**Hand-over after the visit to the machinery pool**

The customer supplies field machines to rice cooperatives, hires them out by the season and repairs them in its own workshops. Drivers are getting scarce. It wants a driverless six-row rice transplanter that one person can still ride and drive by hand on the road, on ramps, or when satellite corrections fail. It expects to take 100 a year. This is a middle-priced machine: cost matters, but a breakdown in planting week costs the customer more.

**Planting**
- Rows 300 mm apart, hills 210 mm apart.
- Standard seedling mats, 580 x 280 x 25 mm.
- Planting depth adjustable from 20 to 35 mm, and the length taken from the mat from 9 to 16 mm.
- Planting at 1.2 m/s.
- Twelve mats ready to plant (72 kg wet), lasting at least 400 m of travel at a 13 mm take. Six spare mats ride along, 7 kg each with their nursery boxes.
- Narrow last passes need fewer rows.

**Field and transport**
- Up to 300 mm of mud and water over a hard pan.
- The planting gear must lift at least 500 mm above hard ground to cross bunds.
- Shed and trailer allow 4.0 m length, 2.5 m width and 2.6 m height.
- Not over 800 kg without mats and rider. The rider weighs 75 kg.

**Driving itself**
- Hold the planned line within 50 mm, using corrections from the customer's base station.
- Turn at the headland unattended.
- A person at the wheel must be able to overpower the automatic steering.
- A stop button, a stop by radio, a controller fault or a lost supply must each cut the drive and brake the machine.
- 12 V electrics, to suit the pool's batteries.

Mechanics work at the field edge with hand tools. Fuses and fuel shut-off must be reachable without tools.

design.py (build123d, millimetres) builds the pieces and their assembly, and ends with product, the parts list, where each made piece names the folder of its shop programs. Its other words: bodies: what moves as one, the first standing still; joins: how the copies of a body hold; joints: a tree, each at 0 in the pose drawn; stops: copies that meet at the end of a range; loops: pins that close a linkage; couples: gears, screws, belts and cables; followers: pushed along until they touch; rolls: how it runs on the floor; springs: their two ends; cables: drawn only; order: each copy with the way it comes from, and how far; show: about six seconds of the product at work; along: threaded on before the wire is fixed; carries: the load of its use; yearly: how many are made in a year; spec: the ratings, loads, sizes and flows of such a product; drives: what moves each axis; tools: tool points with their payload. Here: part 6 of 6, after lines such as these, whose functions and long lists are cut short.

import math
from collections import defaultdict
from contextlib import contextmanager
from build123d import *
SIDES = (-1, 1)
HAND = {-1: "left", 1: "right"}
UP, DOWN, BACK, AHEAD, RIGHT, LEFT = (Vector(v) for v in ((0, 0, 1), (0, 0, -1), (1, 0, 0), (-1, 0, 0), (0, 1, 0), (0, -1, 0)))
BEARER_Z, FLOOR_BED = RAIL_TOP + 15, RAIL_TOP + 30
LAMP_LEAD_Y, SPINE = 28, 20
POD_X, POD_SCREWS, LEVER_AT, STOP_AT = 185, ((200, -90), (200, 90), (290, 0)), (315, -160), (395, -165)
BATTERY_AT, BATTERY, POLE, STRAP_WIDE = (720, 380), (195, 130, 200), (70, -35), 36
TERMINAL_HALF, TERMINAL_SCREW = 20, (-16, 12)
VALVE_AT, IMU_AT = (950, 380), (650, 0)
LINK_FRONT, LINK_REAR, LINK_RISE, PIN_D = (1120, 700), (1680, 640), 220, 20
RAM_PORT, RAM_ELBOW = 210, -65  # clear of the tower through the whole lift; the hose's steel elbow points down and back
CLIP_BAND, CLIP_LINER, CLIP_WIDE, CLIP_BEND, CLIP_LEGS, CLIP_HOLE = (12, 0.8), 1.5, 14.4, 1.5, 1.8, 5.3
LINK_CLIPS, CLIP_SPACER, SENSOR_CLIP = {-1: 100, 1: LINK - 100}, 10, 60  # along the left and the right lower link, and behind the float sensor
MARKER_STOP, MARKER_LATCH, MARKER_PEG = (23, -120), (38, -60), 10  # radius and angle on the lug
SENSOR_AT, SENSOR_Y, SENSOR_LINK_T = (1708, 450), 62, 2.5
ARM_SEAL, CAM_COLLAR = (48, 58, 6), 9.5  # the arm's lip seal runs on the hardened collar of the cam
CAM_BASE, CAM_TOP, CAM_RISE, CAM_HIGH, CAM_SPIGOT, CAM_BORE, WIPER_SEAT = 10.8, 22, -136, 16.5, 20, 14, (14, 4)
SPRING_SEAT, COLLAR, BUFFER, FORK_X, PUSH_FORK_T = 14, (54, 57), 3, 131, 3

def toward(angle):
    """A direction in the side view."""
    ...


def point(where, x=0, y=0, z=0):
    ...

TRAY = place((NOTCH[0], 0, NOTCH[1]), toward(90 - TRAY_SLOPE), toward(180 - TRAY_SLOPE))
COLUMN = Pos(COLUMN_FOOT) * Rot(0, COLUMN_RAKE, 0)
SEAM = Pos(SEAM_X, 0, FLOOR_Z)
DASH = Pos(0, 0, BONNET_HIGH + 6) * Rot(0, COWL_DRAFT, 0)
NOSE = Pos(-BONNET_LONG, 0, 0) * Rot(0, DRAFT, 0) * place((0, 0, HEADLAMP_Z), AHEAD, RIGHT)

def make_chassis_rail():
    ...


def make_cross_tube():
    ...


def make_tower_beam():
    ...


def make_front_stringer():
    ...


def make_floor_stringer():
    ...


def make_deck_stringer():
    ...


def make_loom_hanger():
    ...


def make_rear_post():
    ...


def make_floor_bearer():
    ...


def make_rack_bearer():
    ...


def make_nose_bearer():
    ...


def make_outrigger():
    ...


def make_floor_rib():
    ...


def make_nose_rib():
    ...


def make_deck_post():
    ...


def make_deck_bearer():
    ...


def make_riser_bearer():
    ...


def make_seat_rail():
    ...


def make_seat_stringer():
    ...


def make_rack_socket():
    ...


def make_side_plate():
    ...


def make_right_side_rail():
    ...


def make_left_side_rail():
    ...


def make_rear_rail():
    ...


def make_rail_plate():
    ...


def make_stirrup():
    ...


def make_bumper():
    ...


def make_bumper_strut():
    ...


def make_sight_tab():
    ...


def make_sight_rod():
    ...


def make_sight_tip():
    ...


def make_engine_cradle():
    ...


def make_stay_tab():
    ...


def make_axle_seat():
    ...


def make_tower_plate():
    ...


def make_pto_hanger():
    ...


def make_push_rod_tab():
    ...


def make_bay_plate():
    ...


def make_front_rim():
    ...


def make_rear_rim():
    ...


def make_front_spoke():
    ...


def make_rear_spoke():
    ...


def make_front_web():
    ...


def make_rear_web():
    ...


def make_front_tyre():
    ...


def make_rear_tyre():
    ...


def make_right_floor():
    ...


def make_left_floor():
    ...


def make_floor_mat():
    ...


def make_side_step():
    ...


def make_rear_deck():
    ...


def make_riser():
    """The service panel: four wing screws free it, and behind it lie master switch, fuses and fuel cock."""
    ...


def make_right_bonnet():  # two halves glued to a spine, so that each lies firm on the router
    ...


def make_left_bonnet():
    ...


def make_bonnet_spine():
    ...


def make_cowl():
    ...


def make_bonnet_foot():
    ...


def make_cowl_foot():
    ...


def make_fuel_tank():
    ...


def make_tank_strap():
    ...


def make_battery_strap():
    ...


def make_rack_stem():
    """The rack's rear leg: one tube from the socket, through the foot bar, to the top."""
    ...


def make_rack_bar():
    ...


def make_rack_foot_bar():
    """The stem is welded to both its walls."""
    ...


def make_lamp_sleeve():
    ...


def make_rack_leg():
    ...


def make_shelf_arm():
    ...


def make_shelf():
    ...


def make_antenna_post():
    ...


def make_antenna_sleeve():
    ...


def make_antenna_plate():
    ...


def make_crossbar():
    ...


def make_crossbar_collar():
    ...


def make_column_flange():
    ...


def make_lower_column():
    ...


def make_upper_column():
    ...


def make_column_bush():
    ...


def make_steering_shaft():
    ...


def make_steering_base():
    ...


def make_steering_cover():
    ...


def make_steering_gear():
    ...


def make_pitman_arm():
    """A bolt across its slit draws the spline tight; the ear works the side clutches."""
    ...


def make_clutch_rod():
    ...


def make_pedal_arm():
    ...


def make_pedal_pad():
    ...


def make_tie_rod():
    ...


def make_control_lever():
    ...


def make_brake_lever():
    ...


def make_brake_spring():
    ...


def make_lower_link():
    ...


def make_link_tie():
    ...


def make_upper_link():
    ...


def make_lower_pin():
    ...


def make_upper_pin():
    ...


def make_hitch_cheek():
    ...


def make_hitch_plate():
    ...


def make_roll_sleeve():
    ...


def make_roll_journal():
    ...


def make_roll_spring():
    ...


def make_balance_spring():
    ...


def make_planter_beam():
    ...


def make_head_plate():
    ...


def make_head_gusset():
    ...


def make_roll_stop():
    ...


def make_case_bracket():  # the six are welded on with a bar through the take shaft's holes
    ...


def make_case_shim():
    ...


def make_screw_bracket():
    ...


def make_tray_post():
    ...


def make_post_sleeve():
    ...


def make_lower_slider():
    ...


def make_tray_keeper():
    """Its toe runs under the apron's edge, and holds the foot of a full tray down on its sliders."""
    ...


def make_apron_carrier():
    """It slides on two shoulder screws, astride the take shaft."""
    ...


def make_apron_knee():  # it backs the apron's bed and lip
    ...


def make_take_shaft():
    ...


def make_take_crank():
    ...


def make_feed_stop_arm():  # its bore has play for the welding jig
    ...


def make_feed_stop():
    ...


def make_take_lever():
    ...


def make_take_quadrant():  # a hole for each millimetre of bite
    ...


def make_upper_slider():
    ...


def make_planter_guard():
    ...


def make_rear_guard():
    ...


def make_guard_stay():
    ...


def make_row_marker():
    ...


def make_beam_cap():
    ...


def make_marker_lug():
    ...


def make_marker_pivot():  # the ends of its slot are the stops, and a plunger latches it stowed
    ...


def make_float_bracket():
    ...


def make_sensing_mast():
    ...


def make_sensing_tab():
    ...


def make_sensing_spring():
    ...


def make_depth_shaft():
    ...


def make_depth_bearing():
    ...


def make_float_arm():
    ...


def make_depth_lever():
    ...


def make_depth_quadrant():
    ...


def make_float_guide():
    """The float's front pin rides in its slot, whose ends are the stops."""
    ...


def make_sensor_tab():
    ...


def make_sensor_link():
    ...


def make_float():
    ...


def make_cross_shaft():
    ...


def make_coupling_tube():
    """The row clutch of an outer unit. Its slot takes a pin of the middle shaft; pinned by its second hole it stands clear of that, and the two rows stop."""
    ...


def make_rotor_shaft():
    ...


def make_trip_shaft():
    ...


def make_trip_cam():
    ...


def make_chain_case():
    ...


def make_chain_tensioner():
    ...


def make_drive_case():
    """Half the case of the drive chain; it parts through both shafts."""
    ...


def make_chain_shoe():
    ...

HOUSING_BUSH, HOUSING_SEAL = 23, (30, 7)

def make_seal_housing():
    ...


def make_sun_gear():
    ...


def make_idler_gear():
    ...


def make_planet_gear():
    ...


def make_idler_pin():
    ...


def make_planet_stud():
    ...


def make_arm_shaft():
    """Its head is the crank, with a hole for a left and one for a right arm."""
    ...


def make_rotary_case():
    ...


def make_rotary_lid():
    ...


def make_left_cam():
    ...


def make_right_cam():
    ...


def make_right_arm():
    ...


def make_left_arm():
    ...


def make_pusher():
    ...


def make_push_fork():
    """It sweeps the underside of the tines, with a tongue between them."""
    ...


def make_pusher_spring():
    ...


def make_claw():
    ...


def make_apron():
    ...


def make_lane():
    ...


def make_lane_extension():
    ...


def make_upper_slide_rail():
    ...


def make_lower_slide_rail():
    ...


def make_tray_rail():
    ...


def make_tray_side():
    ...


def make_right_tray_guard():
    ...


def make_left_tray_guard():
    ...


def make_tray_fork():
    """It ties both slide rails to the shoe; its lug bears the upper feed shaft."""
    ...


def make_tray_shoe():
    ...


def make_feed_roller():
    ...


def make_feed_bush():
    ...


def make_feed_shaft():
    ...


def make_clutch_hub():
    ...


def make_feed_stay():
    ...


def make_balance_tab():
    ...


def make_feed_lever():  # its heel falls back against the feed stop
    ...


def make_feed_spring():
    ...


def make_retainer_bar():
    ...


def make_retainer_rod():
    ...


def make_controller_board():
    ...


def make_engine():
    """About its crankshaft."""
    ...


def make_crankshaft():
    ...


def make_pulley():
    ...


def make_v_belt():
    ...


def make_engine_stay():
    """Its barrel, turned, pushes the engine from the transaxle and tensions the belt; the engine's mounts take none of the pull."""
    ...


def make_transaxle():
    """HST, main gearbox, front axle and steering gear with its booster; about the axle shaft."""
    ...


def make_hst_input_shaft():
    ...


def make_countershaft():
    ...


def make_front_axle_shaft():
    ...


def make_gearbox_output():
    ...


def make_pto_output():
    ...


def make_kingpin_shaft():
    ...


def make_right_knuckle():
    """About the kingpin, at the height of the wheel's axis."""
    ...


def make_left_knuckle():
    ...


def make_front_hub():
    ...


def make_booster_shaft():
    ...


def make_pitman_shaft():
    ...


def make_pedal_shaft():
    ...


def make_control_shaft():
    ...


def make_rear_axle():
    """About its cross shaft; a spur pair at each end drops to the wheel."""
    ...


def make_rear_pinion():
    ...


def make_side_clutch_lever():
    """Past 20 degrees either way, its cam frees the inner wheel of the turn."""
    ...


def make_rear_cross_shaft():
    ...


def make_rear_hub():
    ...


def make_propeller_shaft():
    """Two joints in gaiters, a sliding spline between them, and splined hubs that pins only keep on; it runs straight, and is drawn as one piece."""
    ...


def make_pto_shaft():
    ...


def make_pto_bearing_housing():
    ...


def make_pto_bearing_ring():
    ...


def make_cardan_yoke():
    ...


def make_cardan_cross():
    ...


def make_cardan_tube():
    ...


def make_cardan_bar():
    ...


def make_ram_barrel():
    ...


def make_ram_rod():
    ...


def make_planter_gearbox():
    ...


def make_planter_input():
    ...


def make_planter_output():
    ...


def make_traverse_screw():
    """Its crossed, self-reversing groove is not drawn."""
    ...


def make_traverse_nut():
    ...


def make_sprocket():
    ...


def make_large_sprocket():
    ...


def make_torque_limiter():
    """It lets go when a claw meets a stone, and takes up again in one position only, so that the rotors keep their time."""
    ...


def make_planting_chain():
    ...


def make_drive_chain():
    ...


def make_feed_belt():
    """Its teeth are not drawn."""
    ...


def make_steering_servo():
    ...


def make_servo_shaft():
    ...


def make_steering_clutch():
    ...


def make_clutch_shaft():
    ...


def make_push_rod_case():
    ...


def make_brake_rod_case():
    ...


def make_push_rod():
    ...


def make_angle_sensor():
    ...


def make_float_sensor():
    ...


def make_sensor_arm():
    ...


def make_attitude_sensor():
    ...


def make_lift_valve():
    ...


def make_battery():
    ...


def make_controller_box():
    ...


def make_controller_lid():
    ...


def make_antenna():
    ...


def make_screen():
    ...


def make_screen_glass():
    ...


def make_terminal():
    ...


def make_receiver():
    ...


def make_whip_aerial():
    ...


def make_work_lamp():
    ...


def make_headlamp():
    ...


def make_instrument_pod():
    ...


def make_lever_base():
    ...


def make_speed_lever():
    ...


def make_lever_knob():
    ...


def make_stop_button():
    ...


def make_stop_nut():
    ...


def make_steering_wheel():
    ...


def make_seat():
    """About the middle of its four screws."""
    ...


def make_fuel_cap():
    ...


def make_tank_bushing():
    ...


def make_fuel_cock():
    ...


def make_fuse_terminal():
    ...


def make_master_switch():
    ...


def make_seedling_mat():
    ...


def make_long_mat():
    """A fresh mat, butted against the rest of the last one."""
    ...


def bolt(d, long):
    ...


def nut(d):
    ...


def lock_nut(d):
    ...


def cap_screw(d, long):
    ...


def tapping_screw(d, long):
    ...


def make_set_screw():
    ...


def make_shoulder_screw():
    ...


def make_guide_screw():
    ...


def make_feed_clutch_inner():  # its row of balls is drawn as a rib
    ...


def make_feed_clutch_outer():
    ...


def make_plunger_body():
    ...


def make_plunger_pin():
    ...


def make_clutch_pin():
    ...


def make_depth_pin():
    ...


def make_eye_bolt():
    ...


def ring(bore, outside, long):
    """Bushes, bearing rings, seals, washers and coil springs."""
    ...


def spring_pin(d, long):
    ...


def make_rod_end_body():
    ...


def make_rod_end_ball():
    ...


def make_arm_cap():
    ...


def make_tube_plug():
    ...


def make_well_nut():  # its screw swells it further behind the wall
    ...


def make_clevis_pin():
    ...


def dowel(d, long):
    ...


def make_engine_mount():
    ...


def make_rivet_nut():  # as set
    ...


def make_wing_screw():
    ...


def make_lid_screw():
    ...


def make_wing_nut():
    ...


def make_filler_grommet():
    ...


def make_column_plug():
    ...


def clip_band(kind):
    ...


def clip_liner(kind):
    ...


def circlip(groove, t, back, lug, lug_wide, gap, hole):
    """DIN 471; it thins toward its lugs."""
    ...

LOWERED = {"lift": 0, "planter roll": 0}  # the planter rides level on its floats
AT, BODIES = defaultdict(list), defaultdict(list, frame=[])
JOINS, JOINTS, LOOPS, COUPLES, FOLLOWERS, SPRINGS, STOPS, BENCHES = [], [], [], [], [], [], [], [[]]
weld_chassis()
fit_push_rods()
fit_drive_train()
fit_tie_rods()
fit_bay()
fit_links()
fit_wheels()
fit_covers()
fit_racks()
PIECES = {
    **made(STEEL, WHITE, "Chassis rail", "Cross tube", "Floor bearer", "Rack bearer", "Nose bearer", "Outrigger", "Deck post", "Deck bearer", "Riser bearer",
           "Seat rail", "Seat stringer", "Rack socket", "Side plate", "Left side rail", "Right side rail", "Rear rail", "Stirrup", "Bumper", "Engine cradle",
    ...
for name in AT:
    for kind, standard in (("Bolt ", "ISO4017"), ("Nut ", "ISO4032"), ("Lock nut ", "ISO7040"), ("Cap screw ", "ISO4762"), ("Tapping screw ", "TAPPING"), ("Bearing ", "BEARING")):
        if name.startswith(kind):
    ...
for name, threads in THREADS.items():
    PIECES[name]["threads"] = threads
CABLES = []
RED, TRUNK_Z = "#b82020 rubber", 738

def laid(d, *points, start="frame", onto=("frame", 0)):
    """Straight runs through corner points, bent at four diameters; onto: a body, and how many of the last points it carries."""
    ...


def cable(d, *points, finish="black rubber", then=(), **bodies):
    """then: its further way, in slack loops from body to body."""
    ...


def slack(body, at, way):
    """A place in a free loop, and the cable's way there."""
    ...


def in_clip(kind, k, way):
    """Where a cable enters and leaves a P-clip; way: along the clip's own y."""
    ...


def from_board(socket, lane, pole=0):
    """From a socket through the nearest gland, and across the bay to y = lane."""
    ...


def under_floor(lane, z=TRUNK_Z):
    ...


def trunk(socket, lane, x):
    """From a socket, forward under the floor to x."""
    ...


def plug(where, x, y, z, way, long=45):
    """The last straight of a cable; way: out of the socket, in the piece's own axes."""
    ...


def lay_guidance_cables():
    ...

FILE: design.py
def lay_control_cables():
    dash, servo, ram, nose = SEAM * DASH, AT["Steering servo"][0], AT["Ram barrel"][0], SEAM * NOSE
    cable(5, *trunk("J2", -108, -85), (-85, -108, 850), (25, -100, 900), (25, STOP_AT[1], 900), *plug(dash, *STOP_AT, -45, DOWN))
    cable(4, *trunk("J11", -116, -60), (-60, -116, 900), *plug(dash, *LEVER_AT, 0, DOWN, 80))
    cable(5, *trunk("J13", -100, -160), (-160, -100, 1135), *plug(dash, POD_X, -2.5, 0, DOWN))
    cable(4, *plug(dash, POD_X, 3, 0, DOWN)[::-1], (-230, 40, 1120), (-330, 40, 1000), *plug(AT["Transaxle"][0], -290, 30, 135, UP, 120))
    cable(4, *plug(AT["Transaxle"][0], -290, 20, 135, UP)[::-1], (-360, 30, 726), *plug(AT["Engine"][0], 175, 40, -10, BACK))
    cable(5, *trunk("J14", -92, -150), *plug(servo, -30, 0, -150, AHEAD, 62))
    cable(4, *plug(servo, -30, 0, -135, AHEAD)[::-1], *plug(AT["Steering clutch"][0], 0, -32, -32, LEFT, 43))
    cable(4, *trunk("J10", -124, -250), *plug(AT["Angle sensor"][0], -19, 0, 14, AHEAD))
    cable(6, *trunk("J3", -84, 100), (41, -50, 718), *plug(AT["Push rod case"][0], -49, -20, 5, LEFT), onto=("HST actuator", 2))
    cable(6, *from_board("J4", -150), (600, -150, 790), (570, -130, 725), *plug(AT["Brake rod case"][0], -49, 20, 5, RIGHT, 55), onto=("brake actuator", 2))
    cable(5, *trunk("J6", -68, 440), *plug(AT["Transaxle"][0], 300, -68, 95, BACK))
    cable(5, *trunk("J7", -132, -380), *plug(AT["Engine"][0], 115, -100, 28, BACK))
    cable(4, *from_board("J15", -70), *plug(AT["Attitude sensor"][0], 32, 0, 22, BACK, 31))
    cable(6, *from_board("J5", 285), *plug(AT["Lift valve"][0], -65, -20, 52, LEFT, 75))
    # Over the lift linkage the leads are drag-chain cable in PUR. They ride on the lower links, and a loop between two clips passes each pivot.
    beam, left, right, tab = (in_clip("Lead clip", k, way) for k, way in enumerate((1, 1, -1, 1)))
    cable(4, *from_board("J12", -200), (1000, -200, 835), (beam[0].X, -200, 835), (beam[0].X, beam[0].Y, 835), beam[1],
          then=[slack("lift", (1120, -80, 680), (1, 0.3, -0.4)), *laid(4, *left, start="lift"),
                slack("lift", (1292, -85, 736), toward(60)), *laid(4, *plug(ram, -35, -11, RAM_PORT, LEFT, 30), start="ram")])
    angled = plug(ram, -35, 0, RAM_PORT + 12, UP, 22)[::-1]
    cable(4, *angled, angled[1] + RIGHT * 30, start="ram",
          then=[slack("lift", (1410, 100, 730), toward(-40)), *laid(4, *right, start="lift"),
                slack("hitch", (LINK_REAR[0], 75, LINK_REAR[1]), BACK), slack("planter roll", (1765, 75, 565), DOWN),
                *laid(4, tab[0], (tab[0].X, tab[0].Y, 410), (SENSOR_AT[0], 130, 410), *plug(AT["Float sensor"][0], 0, 0, 24, UP, 38), start="planter roll")])
    cable(5, *trunk("J9", -140, -290), (-340, -190, BEARER_Z), (-340, -290, BEARER_Z), (-390, -290, 745), (-830, -290, 745), (-870, -290, BEARER_Z), (-870, -170, BEARER_Z),
          (-845, -110, BEARER_Z), (-845, -110, 830), *plug(nose, -LAMP_LEAD_Y, 2.5, 0, DOWN, 70))
    for lamp, s in zip(AT["Work lamp"], SIDES):
        cable(4, *plug(nose, LAMP_LEAD_Y * s, -2.5, 0, DOWN, 70)[::-1], (-848, 85 * s, 825), (-848, 85 * s, BEARER_Z), (-848, 320 * s, BEARER_Z), (-848, 380 * s, 740), (-680, 500 * s, 735), (-640, 620 * s, 735),
              *plug(lamp, -32, 0, -125, DOWN, 80))


def lay_supply():
    battery, servo, engine, valve = (AT[name][0] for name in ("Battery", "Steering servo", "Engine", "Lift valve"))
    for x, s, finish, lane in ((-POLE[0], -1, "black rubber", 82), (POLE[0], 1, RED, 106)):
        post = battery * Pos(x, POLE[1], BATTERY[2] + 11)
        cable(6, *from_board("J1", 110, 3.6 * s), *plug(post * Pos(10, -TERMINAL_HALF) * Rot(0, 0, 38), 0, 0, 0, LEFT, 60), finish=finish)
        starter, drive = (plug(post * Pos(d, -TERMINAL_HALF) * Rot(0, 0, a), 0, 0, 0, LEFT, 62)[::-1] for d, a in ((-10, -55), (0, -36)))
        cable(10, *starter, (680 + x / 2, lane, 900), *under_floor(lane), (-350, lane, TRUNK_Z), *plug(engine, 175, lane - 6, -10, BACK), finish=finish)
        cable(8, *drive, (700 + x / 2, lane + 12, 900), *under_floor(lane + 12), (-140 + 12 * s, lane + 12, TRUNK_Z), *plug(servo, 30, -12 * s, -120, BACK, lane - 18), finish=finish)
    # Oil: gear pump, steering booster, lift valve, and back into the gearbox; the valve feeds the ram. Compact DN6 hose, SAE 100R17, 210 bar, bends to R50.
    cable(13, *plug(AT["Transaxle"][0], -180, 138, 94, BACK, 99)[::-1], *plug(COLUMN, -15, 60, 110, RIGHT, 78))
    cable(13, *plug(COLUMN, 15, 60, 110, RIGHT, 78)[::-1], (-52, 138, 695), (490, 138, 695), (620, 202, 850), *plug(valve, 0, -35, 65, LEFT, 143))
    cable(13, *plug(valve, 20, -35, 30, LEFT, 143)[::-1], (650, 202, 825), (560, 150, 795), (480, 70, 640), *plug(AT["Transaxle"][0], 300, 70, 94, BACK, 60))
    # From its clips to its elbow the ram's hose hangs in one plane, square to the pivot, so that the lift bends it and does not twist it.
    clipped = in_clip("Hose clip", 1, -1)[1]
    riser, elbow = plug(valve, 0, 0, 80, UP, 70)[::-1], plug(AT["Ram barrel"][0], -35, 11, RAM_PORT, RIGHT, clipped.Y - 11)
    cable(13, *riser, (1130, VALVE_AT[1], riser[1].Z), (clipped.X, clipped.Y, riser[1].Z), clipped,
          then=[slack("ram", (1160, clipped.Y, 625), toward(-40)), slack("ram", (1300, clipped.Y, 605), toward(30)),
                *laid(13, elbow[0] + toward(RAM_ELBOW) * 60, *elbow, start="ram")])
    # Fuel
    cable(10, *plug(AT["Fuel cock"][0], 0, 0, 38, UP, 30)[::-1], (600, 68, 782), (520, 68, TRUNK_Z), (-370, 68, TRUNK_Z), (-370, 100, 890),
          *plug(engine, 0, 25, 170, RIGHT, 75))


lay_guidance_cables()
lay_control_cables()
lay_supply()


def copies(name, piece):
    return [where * piece for where in AT[name]]


if __name__ == "__main__":
    assembly = Compound(children=[
        *copies("Cross tube", make_cross_tube()),  # Cross tube
        *copies("Chassis rail", make_chassis_rail()),  # Chassis rail
        *copies("Engine cradle", make_engine_cradle()),  # Engine cradle
        *copies("PTO hanger", make_pto_hanger()),  # PTO hanger
        *copies("Tower beam", make_tower_beam()),  # Tower beam
        *copies("Tower plate", make_tower_plate()),  # Tower plate
        *copies("Axle seat", make_axle_seat()),  # Axle seat
        *copies("Push rod tab", make_push_rod_tab()),  # Push rod tab
        *copies("Bumper", make_bumper()),  # Bumper
        *copies("Sight tab", make_sight_tab()),  # Sight tab
        *copies("Nose bearer", make_nose_bearer()),  # Nose bearer
        *copies("Rack bearer", make_rack_bearer()),  # Rack bearer
        *copies("Floor bearer", make_floor_bearer()),  # Floor bearer
        *copies("Loom hanger", make_loom_hanger()),  # Loom hanger
        *copies("Front stringer", make_front_stringer()),  # Front stringer
        *copies("Floor stringer", make_floor_stringer()),  # Floor stringer
        *copies("Bay plate", make_bay_plate()),  # Bay plate
        *copies("Deck post", make_deck_post()),  # Deck post
        *copies("Rear post", make_rear_post()),  # Rear post
        *copies("Riser bearer", make_riser_bearer()),  # Riser bearer
        *copies("Deck bearer", make_deck_bearer()),  # Deck bearer
        *copies("Seat stringer", make_seat_stringer()),  # Seat stringer
        *copies("Deck stringer", make_deck_stringer()),  # Deck stringer
        *copies("Seat rail", make_seat_rail()),  # Seat rail
        *copies("Outrigger", make_outrigger()),  # Outrigger
        *copies("Floor rib", make_floor_rib()),  # Floor rib
        *copies("Nose rib", make_nose_rib()),  # Nose rib
        *copies("Rack socket", make_rack_socket()),  # Rack socket
        *copies("Stirrup", make_stirrup()),  # Stirrup
        *copies("Side plate", make_side_plate()),  # Side plate
        *copies("Left side rail", make_left_side_rail()),  # Left side rail
        *copies("Right side rail", make_right_side_rail()),  # Right side rail
        *copies("Rail plate", make_rail_plate()),  # Rail plate
        *copies("Push rod case", make_push_rod_case()),  # Push rod case
        *copies("Push rod", make_push_rod()),  # Push rod
        *copies("Shoulder screw", make_shoulder_screw()),  # Shoulder screw
        *copies("Transaxle", make_transaxle()),  # Transaxle
        *copies("HST input shaft", make_hst_input_shaft()),  # HST input shaft
        *copies("Countershaft", make_countershaft()),  # Countershaft
        *copies("Front axle shaft", make_front_axle_shaft()),  # Front axle shaft
        *copies("Gearbox output", make_gearbox_output()),  # Gearbox output
        *copies("PTO output", make_pto_output()),  # PTO output
        *copies("Booster shaft", make_booster_shaft()),  # Booster shaft
        *copies("Pitman shaft", make_pitman_shaft()),  # Pitman shaft
        *copies("Pedal shaft", make_pedal_shaft()),  # Pedal shaft
        *copies("Control shaft", make_control_shaft()),  # Control shaft
        *copies("Kingpin shaft", make_kingpin_shaft()),  # Kingpin shaft
        *copies("Left knuckle", make_left_knuckle()),  # Left knuckle
        *copies("Front hub", make_front_hub()),  # Front hub
        *copies("Right knuckle", make_right_knuckle()),  # Right knuckle
        *copies("Pulley", make_pulley()),  # Pulley
        *copies("Spring pin 6x36", spring_pin(6, 36)),  # Spring pin 6x36
        *copies("Angle sensor", make_angle_sensor()),  # Angle sensor
        *copies("Cap screw M5x12", cap_screw(5, 12)),  # Cap screw M5x12
        *copies("Control lever", make_control_lever()),  # Control lever
        *copies("Washer M6", ring(6.4, 18, 1.6)),  # Washer M6
        *copies("Cap screw M6x16", cap_screw(6, 16)),  # Cap screw M6x16
        *copies("Bolt M10x25", bolt(10, 25)),  # Bolt M10x25
        *copies("Propeller shaft", make_propeller_shaft()),  # Propeller shaft
        *copies("Rear axle", make_rear_axle()),  # Rear axle
        *copies("Rear pinion", make_rear_pinion()),  # Rear pinion
        *copies("Rear cross shaft", make_rear_cross_shaft()),  # Rear cross shaft
        *copies("Rear hub", make_rear_hub()),  # Rear hub
        *copies("Side clutch lever", make_side_clutch_lever()),  # Side clutch lever
        *copies("Spring pin 6x45", spring_pin(6, 45)),  # Spring pin 6x45
        *copies("PTO bearing housing", make_pto_bearing_housing()),  # PTO bearing housing
        *copies("PTO bearing ring", make_pto_bearing_ring()),  # PTO bearing ring
        *copies("PTO shaft", make_pto_shaft()),  # PTO shaft
        *copies("Set screw", make_set_screw()),  # Set screw
        *copies("Engine", make_engine()),  # Engine
        *copies("Crankshaft", make_crankshaft()),  # Crankshaft
        *copies("Engine mount", make_engine_mount()),  # Engine mount
        *copies("Washer M10", ring(10.5, 30, 2.5)),  # Washer M10
        *copies("Bolt M10x16", bolt(10, 16)),  # Bolt M10x16
        *copies("V belt", make_v_belt()),  # V belt
        *copies("Pitman arm", make_pitman_arm()),  # Pitman arm
        *copies("Bolt M10x45", bolt(10, 45)),  # Bolt M10x45
        *copies("Washer M12", ring(13, 24, 2.5)),  # Washer M12
        *copies("Tie rod", make_tie_rod()),  # Tie rod
        *copies("Nut M12", nut(12)),  # Nut M12
        *copies("Rod end body", make_rod_end_body()),  # Rod end body
        *copies("Rod end ball", make_rod_end_ball()),  # Rod end ball
        *copies("Bolt M12x30", bolt(12, 30)),  # Bolt M12x30
        *copies("Clutch rod", make_clutch_rod()),  # Clutch rod
        *copies("Fuel tank", make_fuel_tank()),  # Fuel tank
        *copies("Tank bushing", make_tank_bushing()),  # Tank bushing
        *copies("Fuel cock", make_fuel_cock()),  # Fuel cock
        *copies("Battery", make_battery()),  # Battery
        *copies("Fuse terminal", make_fuse_terminal()),  # Fuse terminal
        *copies("Cap screw M6x30", cap_screw(6, 30)),  # Cap screw M6x30
        *copies("Master switch", make_master_switch()),  # Master switch
        *copies("Battery strap", make_battery_strap()),  # Battery strap
        *copies("Tank strap", make_tank_strap()),  # Tank strap
        *copies("Cap screw M5x8", cap_screw(5, 8)),  # Cap screw M5x8
        *copies("Controller box", make_controller_box()),  # Controller box
        *copies("Controller board", make_controller_board()),  # Controller board
        *copies("Cap screw M3x8", cap_screw(3, 8)),  # Cap screw M3x8
        *copies("Controller lid", make_controller_lid()),  # Controller lid
        *copies("Lift valve", make_lift_valve()),  # Lift valve
        *copies("Attitude sensor", make_attitude_sensor()),  # Attitude sensor
        *copies("Cap screw M5x10", cap_screw(5, 10)),  # Cap screw M5x10
        *copies("Link tie", make_link_tie()),  # Link tie
        *copies("Lower link", make_lower_link()),  # Lower link
        *copies("Bush 20x24x12", ring(20, 24, 12)),  # Bush 20x24x12
        *copies("Ram barrel", make_ram_barrel()),  # Ram barrel
        *copies("Ram rod", make_ram_rod()),  # Ram rod
        *copies("Lower pin", make_lower_pin()),  # Lower pin
        *copies("Circlip 20", circlip(19, 1.2, 2.6, 4, 4, 3.6, 2)),  # Circlip 20
        *copies("Upper link", make_upper_link()),  # Upper link
        *copies("Upper pin", make_upper_pin()),  # Upper pin
        *copies("Cardan yoke", make_cardan_yoke()),  # Cardan yoke
        *copies("Cardan cross", make_cardan_cross()),  # Cardan cross
        *copies("Cardan tube", make_cardan_tube()),  # Cardan tube
        *copies("Cardan bar", make_cardan_bar()),  # Cardan bar
        *copies("Spring pin 6x30", spring_pin(6, 30)),  # Spring pin 6x30
        *copies("Planter beam", make_planter_beam()),  # Planter beam
        *copies("Head plate", make_head_plate()),  # Head plate
        *copies("Roll journal", make_roll_journal()),  # Roll journal
        *copies("Roll stop", make_roll_stop()),  # Roll stop
        *copies("Head gusset", make_head_gusset()),  # Head gusset
        *copies("Case bracket", make_case_bracket()),  # Case bracket
        *copies("Tray post", make_tray_post()),  # Tray post
        *copies("Post sleeve", make_post_sleeve()),  # Post sleeve
        *copies("Planter guard", make_planter_guard()),  # Planter guard
        *copies("Row marker", make_row_marker()),  # Row marker
        *copies("Float guide", make_float_guide()),  # Float guide
        *copies("Sensor tab", make_sensor_tab()),  # Sensor tab
        *copies("Depth quadrant", make_depth_quadrant()),  # Depth quadrant
        *copies("Planter gearbox", make_planter_gearbox()),  # Planter gearbox
        *copies("Planter input", make_planter_input()),  # Planter input
        *copies("Planter output", make_planter_output()),  # Planter output
        *copies("Bolt M8x20", bolt(8, 20)),  # Bolt M8x20
        *copies("Traverse screw", make_traverse_screw()),  # Traverse screw
        *copies("Traverse nut", make_traverse_nut()),  # Traverse nut
        *copies("Chain case", make_chain_case()),  # Chain case
        *copies("Rotor shaft", make_rotor_shaft()),  # Rotor shaft
        *copies("Sprocket", make_sprocket()),  # Sprocket
        *copies("Cross shaft", make_cross_shaft()),  # Cross shaft
        *copies("Planting chain", make_planting_chain()),  # Planting chain
        *copies("Chain tensioner", make_chain_tensioner()),  # Chain tensioner
        *copies("Dowel 6x16", dowel(6, 16)),  # Dowel 6x16
        *copies("Cap screw M6x40", cap_screw(6, 40)),  # Cap screw M6x40
        *copies("Bearing 6004 outer", ring(27.1, 42, 12)),  # Bearing 6004 outer
        *copies("Bearing 6004 inner", ring(20, 27, 12)),  # Bearing 6004 inner
        *copies("Seal 20x42x7", ring(19.4, 42.3, 7)),  # Seal 20x42x7
        *copies("Sun gear", make_sun_gear()),  # Sun gear
        *copies("Plain washer M6", ring(6.4, 12, 1.6)),  # Plain washer M6
        *copies("Bolt M6x20", bolt(6, 20)),  # Bolt M6x20
        *copies("Coupling tube", make_coupling_tube()),  # Coupling tube
        *copies("Seal 20x30x7", ring(19.4, 30.3, 7)),  # Seal 20x30x7
        *copies("Large sprocket", make_large_sprocket()),  # Large sprocket
        *copies("Drive case", make_drive_case()),  # Drive case
        *copies("Bolt M8x30", bolt(8, 30)),  # Bolt M8x30
        *copies("Nut M8", nut(8)),  # Nut M8
        *copies("Chain shoe", make_chain_shoe()),  # Chain shoe
        *copies("Trip shaft", make_trip_shaft()),  # Trip shaft
        *copies("Trip cam", make_trip_cam()),  # Trip cam
        *copies("Drive chain", make_drive_chain()),  # Drive chain
        *copies("Cap screw M5x50", cap_screw(5, 50)),  # Cap screw M5x50
        *copies("Cap screw M5x65", cap_screw(5, 65)),  # Cap screw M5x65
        *copies("Bolt M8x10", bolt(8, 10)),  # Bolt M8x10
        *copies("Screw bracket", make_screw_bracket()),  # Screw bracket
        *copies("Rear guard", make_rear_guard()),  # Rear guard
        *copies("Guard stay", make_guard_stay()),  # Guard stay
        *copies("Cap screw M6x60", cap_screw(6, 60)),  # Cap screw M6x60
        *copies("Lock nut M6", lock_nut(6)),  # Lock nut M6
        *copies("Rotary case", make_rotary_case()),  # Rotary case
        *copies("Left cam", make_left_cam()),  # Left cam
        *copies("Bush 12x14x25", ring(12, CAM_BORE, 25)),  # Bush 12x14x25
        *copies("Idler pin", make_idler_pin()),  # Idler pin
        *copies("Arm shaft", make_arm_shaft()),  # Arm shaft
        *copies("Dowel 8x12", dowel(8, 12)),  # Dowel 8x12
        *copies("Idler gear", make_idler_gear()),  # Idler gear
        *copies("Planet gear", make_planet_gear()),  # Planet gear
        *copies("Rotary lid", make_rotary_lid()),  # Rotary lid
        *copies("Rotor seal", ring(55, 68, 8)),  # Rotor seal
        *copies("Planet stud", make_planet_stud()),  # Planet stud
        *copies("Cap screw M5x20", cap_screw(5, 20)),  # Cap screw M5x20
        *copies("Left arm", make_left_arm()),  # Left arm
        *copies("Pusher buffer", ring(8.1, 11.5, BUFFER)),  # Pusher buffer
        *copies("Pusher", make_pusher()),  # Pusher
        *copies("Pusher spring", make_pusher_spring()),  # Pusher spring
        *copies("Bush 8x12x12", ring(8, 12, 12)),  # Bush 8x12x12
        *copies("Pusher seal", ring(7.4, 14.3, 4)),  # Pusher seal
        *copies("Push fork", make_push_fork()),  # Push fork
        *copies("Arm cap", make_arm_cap()),  # Arm cap
        *copies("Claw", make_claw()),  # Claw
        *copies("Spring pin 6x80", spring_pin(6, 80)),  # Spring pin 6x80
        *copies("Right cam", make_right_cam()),  # Right cam
        *copies("Right arm", make_right_arm()),  # Right arm
        *copies("Depth shaft", make_depth_shaft()),  # Depth shaft
        *copies("Float arm", make_float_arm()),  # Float arm
        *copies("Depth lever", make_depth_lever()),  # Depth lever
        *copies("Depth bearing", make_depth_bearing()),  # Depth bearing
        *copies("Bolt M8x25", bolt(8, 25)),  # Bolt M8x25
        *copies("Lock nut M8", lock_nut(8)),  # Lock nut M8
        *copies("Wing nut M10", make_wing_nut()),  # Wing nut M10
        *copies("Float sensor", make_float_sensor()),  # Float sensor
        *copies("Sensor arm", make_sensor_arm()),  # Sensor arm
        *copies("Sensor link", make_sensor_link()),  # Sensor link
        *copies("Spring pin 3x16", spring_pin(3, 16)),  # Spring pin 3x16
        *copies("Float", make_float()),  # Float
        *copies("Well nut", make_well_nut()),  # Well nut
        *copies("Float bracket", make_float_bracket()),  # Float bracket
        *copies("Clevis pin", make_clevis_pin()),  # Clevis pin
        *copies("Circlip 10", circlip(9.6, 1, 1.8, 3.3, 3, 1.6, 1.5)),  # Circlip 10
        *copies("Hitch plate", make_hitch_plate()),  # Hitch plate
        *copies("Roll sleeve", make_roll_sleeve()),  # Roll sleeve
        *copies("Hitch cheek", make_hitch_cheek()),  # Hitch cheek
        *copies("Thrust washer", ring(45.1, 55, 3)),  # Thrust washer
        *copies("Circlip 45", circlip(42.5, 1.75, 4.7, 6.7, 5, 5.6, 2.5)),  # Circlip 45
        *copies("Roll spring", make_roll_spring()),  # Roll spring
        *copies("Lower slider", make_lower_slider()),  # Lower slider
        *copies("Apron", make_apron()),  # Apron
        *copies("Tapping screw 4.8x16", tapping_screw(4.8, 16)),  # Tapping screw 4.8x16
        *copies("Lower slide rail", make_lower_slide_rail()),  # Lower slide rail
        *copies("Tray fork", make_tray_fork()),  # Tray fork
        *copies("Upper slide rail", make_upper_slide_rail()),  # Upper slide rail
        *copies("Tray side", make_tray_side()),  # Tray side
        *copies("Tray rail", make_tray_rail()),  # Tray rail
        *copies("Feed stay", make_feed_stay()),  # Feed stay
        *copies("Balance tab", make_balance_tab()),  # Balance tab
        *copies("Feed bush", make_feed_bush()),  # Feed bush
        *copies("Feed roller", make_feed_roller()),  # Feed roller
        *copies("Feed belt", make_feed_belt()),  # Feed belt
        *copies("Clutch hub", make_clutch_hub()),  # Clutch hub
        *copies("Feed clutch outer", make_feed_clutch_outer()),  # Feed clutch outer
        *copies("Feed clutch inner", make_feed_clutch_inner()),  # Feed clutch inner
        *copies("Feed lever", make_feed_lever()),  # Feed lever
        *copies("Feed shaft", make_feed_shaft()),  # Feed shaft
        *copies("Spring pin 4x24", spring_pin(4, 24)),  # Spring pin 4x24
        *copies("Feed spring", make_feed_spring()),  # Feed spring
        *copies("Lane extension", make_lane_extension()),  # Lane extension
        *copies("Lane", make_lane()),  # Lane
        *copies("Seedling mat", make_seedling_mat()),  # Seedling mat
        *copies("Long mat", make_long_mat()),  # Long mat
        *copies("Retainer bar", make_retainer_bar()),  # Retainer bar
        *copies("Retainer rod", make_retainer_rod()),  # Retainer rod
        *copies("Left tray guard", make_left_tray_guard()),  # Left tray guard
        *copies("Tapping screw 4.8x13", tapping_screw(4.8, 13)),  # Tapping screw 4.8x13
        *copies("Right tray guard", make_right_tray_guard()),  # Right tray guard
        *copies("Upper slider", make_upper_slider()),  # Upper slider
        *copies("Washer M8", ring(8.4, 24, 2)),  # Washer M8
        *copies("Bolt M8x65", bolt(8, 65)),  # Bolt M8x65
        *copies("Balance spring", make_balance_spring()),  # Balance spring
        *copies("Front web", make_front_web()),  # Front web
        *copies("Front spoke", make_front_spoke()),  # Front spoke
        *copies("Front rim", make_front_rim()),  # Front rim
        *copies("Front tyre", make_front_tyre()),  # Front tyre
        *copies("Rear web", make_rear_web()),  # Rear web
        *copies("Rear spoke", make_rear_spoke()),  # Rear spoke
        *copies("Rear rim", make_rear_rim()),  # Rear rim
        *copies("Rear tyre", make_rear_tyre()),  # Rear tyre
        *copies("Bolt M12x20", bolt(12, 20)),  # Bolt M12x20
        *copies("Left floor", make_left_floor()),  # Left floor
        *copies("Right floor", make_right_floor()),  # Right floor
        *copies("Pedal arm", make_pedal_arm()),  # Pedal arm
        *copies("Pedal pad", make_pedal_pad()),  # Pedal pad
        *copies("Steering shaft", make_steering_shaft()),  # Steering shaft
        *copies("Lower column", make_lower_column()),  # Lower column
        *copies("Column flange", make_column_flange()),  # Column flange
        *copies("Steering base", make_steering_base()),  # Steering base
        *copies("Bearing 6804 outer", ring(23.9, 32, 7)),  # Bearing 6804 outer
        *copies("Bearing 6804 inner", ring(20, 23.8, 7)),  # Bearing 6804 inner
        *copies("Steering clutch", make_steering_clutch()),  # Steering clutch
        *copies("Clutch shaft", make_clutch_shaft()),  # Clutch shaft
        *copies("Steering servo", make_steering_servo()),  # Steering servo
        *copies("Servo shaft", make_servo_shaft()),  # Servo shaft
        *copies("Column plug", make_column_plug()),  # Column plug
        *copies("Steering gear", make_steering_gear()),  # Steering gear
        *copies("Steering cover", make_steering_cover()),  # Steering cover
        *copies("Upper column", make_upper_column()),  # Upper column
        *copies("Column bush", make_column_bush()),  # Column bush
        *copies("Rivet nut", make_rivet_nut()),  # Rivet nut
        *copies("Riser", make_riser()),  # Riser
        *copies("Wing screw", make_wing_screw()),  # Wing screw
        *copies("Lid screw", make_lid_screw()),  # Lid screw
        *copies("Rear deck", make_rear_deck()),  # Rear deck
        *copies("Filler grommet", make_filler_grommet()),  # Filler grommet
        *copies("Fuel cap", make_fuel_cap()),  # Fuel cap
        *copies("Seat", make_seat()),  # Seat
        *copies("Tapping screw 6.3x19", tapping_screw(6.3, 19)),  # Tapping screw 6.3x19
        *copies("Floor mat", make_floor_mat()),  # Floor mat
        *copies("Side step", make_side_step()),  # Side step
        *copies("Tapping screw 4.8x25", tapping_screw(4.8, 25)),  # Tapping screw 4.8x25
        *copies("Bonnet foot", make_bonnet_foot()),  # Bonnet foot
        *copies("Cowl foot", make_cowl_foot()),  # Cowl foot
        *copies("Cowl", make_cowl()),  # Cowl
        *copies("Instrument pod", make_instrument_pod()),  # Instrument pod
        *copies("Lever base", make_lever_base()),  # Lever base

        *copies("Speed lever", make_speed_lever()),  # Speed lever
        *copies("Lever knob", make_lever_knob()),  # Lever knob
        *copies("Stop button", make_stop_button()),  # Stop button
        *copies("Stop nut", make_stop_nut()),  # Stop nut
        *copies("Steering wheel", make_steering_wheel()),  # Steering wheel
        *copies("Spring pin 6x40", spring_pin(6, 40)),  # Spring pin 6x40
        *copies("Bonnet spine", make_bonnet_spine()),  # Bonnet spine
        *copies("Left bonnet", make_left_bonnet()),  # Left bonnet
        *copies("Right bonnet", make_right_bonnet()),  # Right bonnet
        *copies("Headlamp", make_headlamp()),  # Headlamp
        *copies("Rear rail", make_rear_rail()),  # Rear rail
        *copies("Tube plug", make_tube_plug()),  # Tube plug
        *copies("Bolt M8x45", bolt(8, 45)),  # Bolt M8x45
        *copies("Sight rod", make_sight_rod()),  # Sight rod
        *copies("Sight tip", make_sight_tip()),  # Sight tip
        *copies("Rack bar", make_rack_bar()),  # Rack bar
        *copies("Lamp sleeve", make_lamp_sleeve()),  # Lamp sleeve
        *copies("Rack stem", make_rack_stem()),  # Rack stem
        *copies("Rack leg", make_rack_leg()),  # Rack leg
        *copies("Antenna post", make_antenna_post()),  # Antenna post
        *copies("Shelf arm", make_shelf_arm()),  # Shelf arm
        *copies("Work lamp", make_work_lamp()),  # Work lamp
        *copies("Shelf", make_shelf()),  # Shelf
        *copies("Crossbar", make_crossbar()),  # Crossbar
        *copies("Antenna sleeve", make_antenna_sleeve()),  # Antenna sleeve
        *copies("Crossbar collar", make_crossbar_collar()),  # Crossbar collar
        *copies("Antenna plate", make_antenna_plate()),  # Antenna plate
        *copies("Antenna", make_antenna()),  # Antenna
        *copies("Antenna bolt", bolt(15.875, 22)),  # Antenna bolt
        *copies("Screen", make_screen()),  # Screen
        *copies("Terminal", make_terminal()),  # Terminal
        *copies("Receiver", make_receiver()),  # Receiver
        *copies("Screen glass", make_screen_glass()),  # Screen glass
        *copies("Whip aerial", make_whip_aerial()),  # Whip aerial
        *copies("Stay tab", make_stay_tab()),  # Stay tab
        *copies("Engine stay", make_engine_stay()),  # Engine stay
        *copies("Brake rod case", make_brake_rod_case()),  # Brake rod case
        *copies("Brake rod", make_push_rod()),  # Brake rod
        *copies("Brake lever", make_brake_lever()),  # Brake lever
        *copies("Brake spring", make_brake_spring()),  # Brake spring
        *copies("Bush 45x50x50", ring(45, 50, 50)),  # Bush 45x50x50
        *copies("Rack foot bar", make_rack_foot_bar()),  # Rack foot bar
        *copies("Arm seal", ring(*ARM_SEAL)),  # Arm seal
        *copies("Dowel 4x18", dowel(4, 18)),  # Dowel 4x18
        *copies("Spring pin 4x60", spring_pin(4, 60)),  # Spring pin 4x60
        *copies("Case shim", make_case_shim()),  # Case shim
        *copies("Apron carrier", make_apron_carrier()),  # Apron carrier
        *copies("Apron knee", make_apron_knee()),  # Apron knee
        *copies("Take shaft", make_take_shaft()),  # Take shaft
        *copies("Take crank", make_take_crank()),  # Take crank
        *copies("Feed stop arm", make_feed_stop_arm()),  # Feed stop arm
        *copies("Feed stop", make_feed_stop()),  # Feed stop
        *copies("Take lever", make_take_lever()),  # Take lever
        *copies("Take quadrant", make_take_quadrant()),  # Take quadrant
        *copies("Beam cap", make_beam_cap()),  # Beam cap
        *copies("Marker lug", make_marker_lug()),  # Marker lug
        *copies("Marker pivot", make_marker_pivot()),  # Marker pivot
        *copies("Sensing mast", make_sensing_mast()),  # Sensing mast
        *copies("Sensing tab", make_sensing_tab()),  # Sensing tab
        *copies("Sensing spring", make_sensing_spring()),  # Sensing spring
        *copies("Seal housing", make_seal_housing()),  # Seal housing
        *copies("Tray shoe", make_tray_shoe()),  # Tray shoe
        *copies("Torque limiter", make_torque_limiter()),  # Torque limiter
        *copies("Guide screw", make_guide_screw()),  # Guide screw
        *copies("Plunger body", make_plunger_body()),  # Plunger body
        *copies("Plunger pin", make_plunger_pin()),  # Plunger pin
        *copies("Eye bolt", make_eye_bolt()),  # Eye bolt
        *copies("Depth pin", make_depth_pin()),  # Depth pin
        *copies("Clutch pin", make_clutch_pin()),  # Clutch pin
        *copies("Bush 20x23x10", ring(20.06, HOUSING_BUSH, 10)),  # Bush 20x23x10
        *copies("Bolt M10x35", bolt(10, 35)),  # Bolt M10x35
        *copies("Spring pin 4x40", spring_pin(4, 40)),  # Spring pin 4x40
        *copies("Cap screw M6x25", cap_screw(6, 25)),  # Cap screw M6x25
        *copies("Nut M6", nut(6)),  # Nut M6
        *copies("Dowel 8x24", dowel(8, 24)),  # Dowel 8x24
        *copies("Dowel 10x20", dowel(MARKER_PEG, 20)),  # Dowel 10x20
        *copies("Bumper strut", make_bumper_strut()),  # Bumper strut
        *copies("Tray keeper", make_tray_keeper()),  # Tray keeper
        *copies("Tapping screw 4.8x32", tapping_screw(4.8, 32)),  # Tapping screw 4.8x32
        *copies("Hose clip band", clip_band("Hose clip")),  # Hose clip band
        *copies("Hose clip liner", clip_liner("Hose clip")),  # Hose clip liner
        *copies("Lead clip band", clip_band("Lead clip")),  # Lead clip band
        *copies("Lead clip liner", clip_liner("Lead clip")),  # Lead clip liner
        *copies("Clip spacer", ring(CLIP_HOLE, 10, CLIP_SPACER)),  # Clip spacer
        *copies("Plain washer M5", ring(5.3, 10, 1)),  # Plain washer M5
    ])

product = {
    "name": "Driverless six-row rice transplanter",
    "yearly": 100,
    "pieces": PIECES,
    "bodies": BODIES,
    "joins": JOINS,
    "joints": JOINTS,
    "stops": STOPS,
    "loops": LOOPS,
    "couples": COUPLES,
    "followers": FOLLOWERS,
    "springs": SPRINGS,
    "rolls": {"along": AHEAD, "driven_by": "left rear wheel",
              "wheels": [[f"{hand} {end.lower()} wheel", f"{end} tyre-{k}"] for end in ("Rear", "Front") for k, hand in enumerate(HAND.values(), 1)]},
    "drives": [
        {"joint": "left rear wheel", "by": ["Engine-1", "Crankshaft-1"], "rated": 1600, "peak": 1900, "speed": 204, "brake": True},
        {"joint": "steering", "by": ["Steering servo-1", "Servo shaft-1"], "rated": 20, "peak": 20, "speed": 600},  # the servo gives 38; the clutch slips at 110 N on the rim
        {"joint": "HST", "by": ["Push rod case-1", "Push rod-1"], "rated": 500, "peak": 700, "speed": 18, "brake": True},
        {"joint": "brake", "by": ["Brake rod case-1", "Brake rod-1"], "rated": 700, "peak": 900, "speed": 18},  # it lets the brake off against 450 N of spring
        {"joint": "lift", "by": ["Ram barrel-1", "Ram rod-1"], "rated": 1650, "peak": 2700, "speed": 23, "brake": True},  # 100 bar on 40 mm, at 130 to 215 mm
    ],
    "tools": [{"on": "Planter beam-1", "at": point(TRAY, 500), "payload_kg": 72}],  # twelve wet mats
    "carries": [{"on": ["Seat-1"], "newtons": 750}, *[{"on": [f"Shelf-{k}"], "newtons": 70} for k in range(1, 7)]],
    # Supply: 12 V from the battery and the 40 A alternator, through the 30 A fuse on the plus terminal into J1; the master switch is on minus.
    #   12 V brake, fuse 5 A: the brake rod's motor (K2, K3 on J4, 3 A), which lets the brake off and the main clutch in, against the brake spring.
    #   12 V logic, fuse 10 A, behind the key's relay K6: lamps (Q10 on J9, 5 A); fuse 3 A: screen, terminal and receiver (J8); fuse 1 A: instruments (J13),
    #   attitude sensor (J15), each with CAN. 5 V 1 A and 3.3 V are made from it, for the chips and the sensors: steering angle (J10), speed lever (J11),
    #   ram stroke and float (J12).
    #   12 V drives, fuse 15 A, behind relays K1 and K7 in series: the coils of K2 to K5, the brake rod's clutch (J4, 0.5 A), HST push rod (K4, K5 on J3, 3 A),
    #   lift valve (Q6, Q7 on J5, 2.5 A), PTO clutch and speed sensor (Q8 on J6, 2 A); fuse 3 A: ignition (J7), the servo's contactor coil and the steering
    #   clutch (Q9, 1.5 A; both on J14, with CAN).
    #   12 V straight from the battery: the steering servo (21 A when its clutch slips, fuse 50 A; driver, contactor and encoder built in), and the starter,
    #   which the key works through the transaxle's start switch, and so only with the main clutch open.
    #   K1 and K7 each fall with a contact of their own in the stop button (J2), with the key, and with a stop by radio; K1 also 0.1 s after the controller's
    #   last pulse. The controller reads both contacts and the voltage behind each relay, and does not start if one sticks. When either relay falls, a supply
    #   fuse blows or J1 or J4 comes off, the brake rod's clutch lets go, and the spring opens the main clutch and puts the brake on.
    "cables": CABLES,
    "order": BENCHES[0],
    "show": [
        {"move": {"left rear wheel": 389, "HST": 25, **LOWERED}, "seconds": 4, "steady": True},
        {"move": {"lift": 42, "HST": 10}, "seconds": 1.2},
        {"move": {"steering": 360, "lift": 42}, "seconds": 0.9},
        {"move": {"steering": 0, "lift": 42, "HST": 0, "brake": -30}, "seconds": 0.9},
        {"move": {"brake": 0, "lift": 0}, "seconds": 1},
    ],
    "spec": {"grams": 685000, "volts": 12,
             "flows": [{"of": "petrol", "bar": 0.02, "in": point(AT["Fuel cap"][0], z=-10), "out": point(AT["Fuel cock"][0], z=36), "bore": 3}]},
}
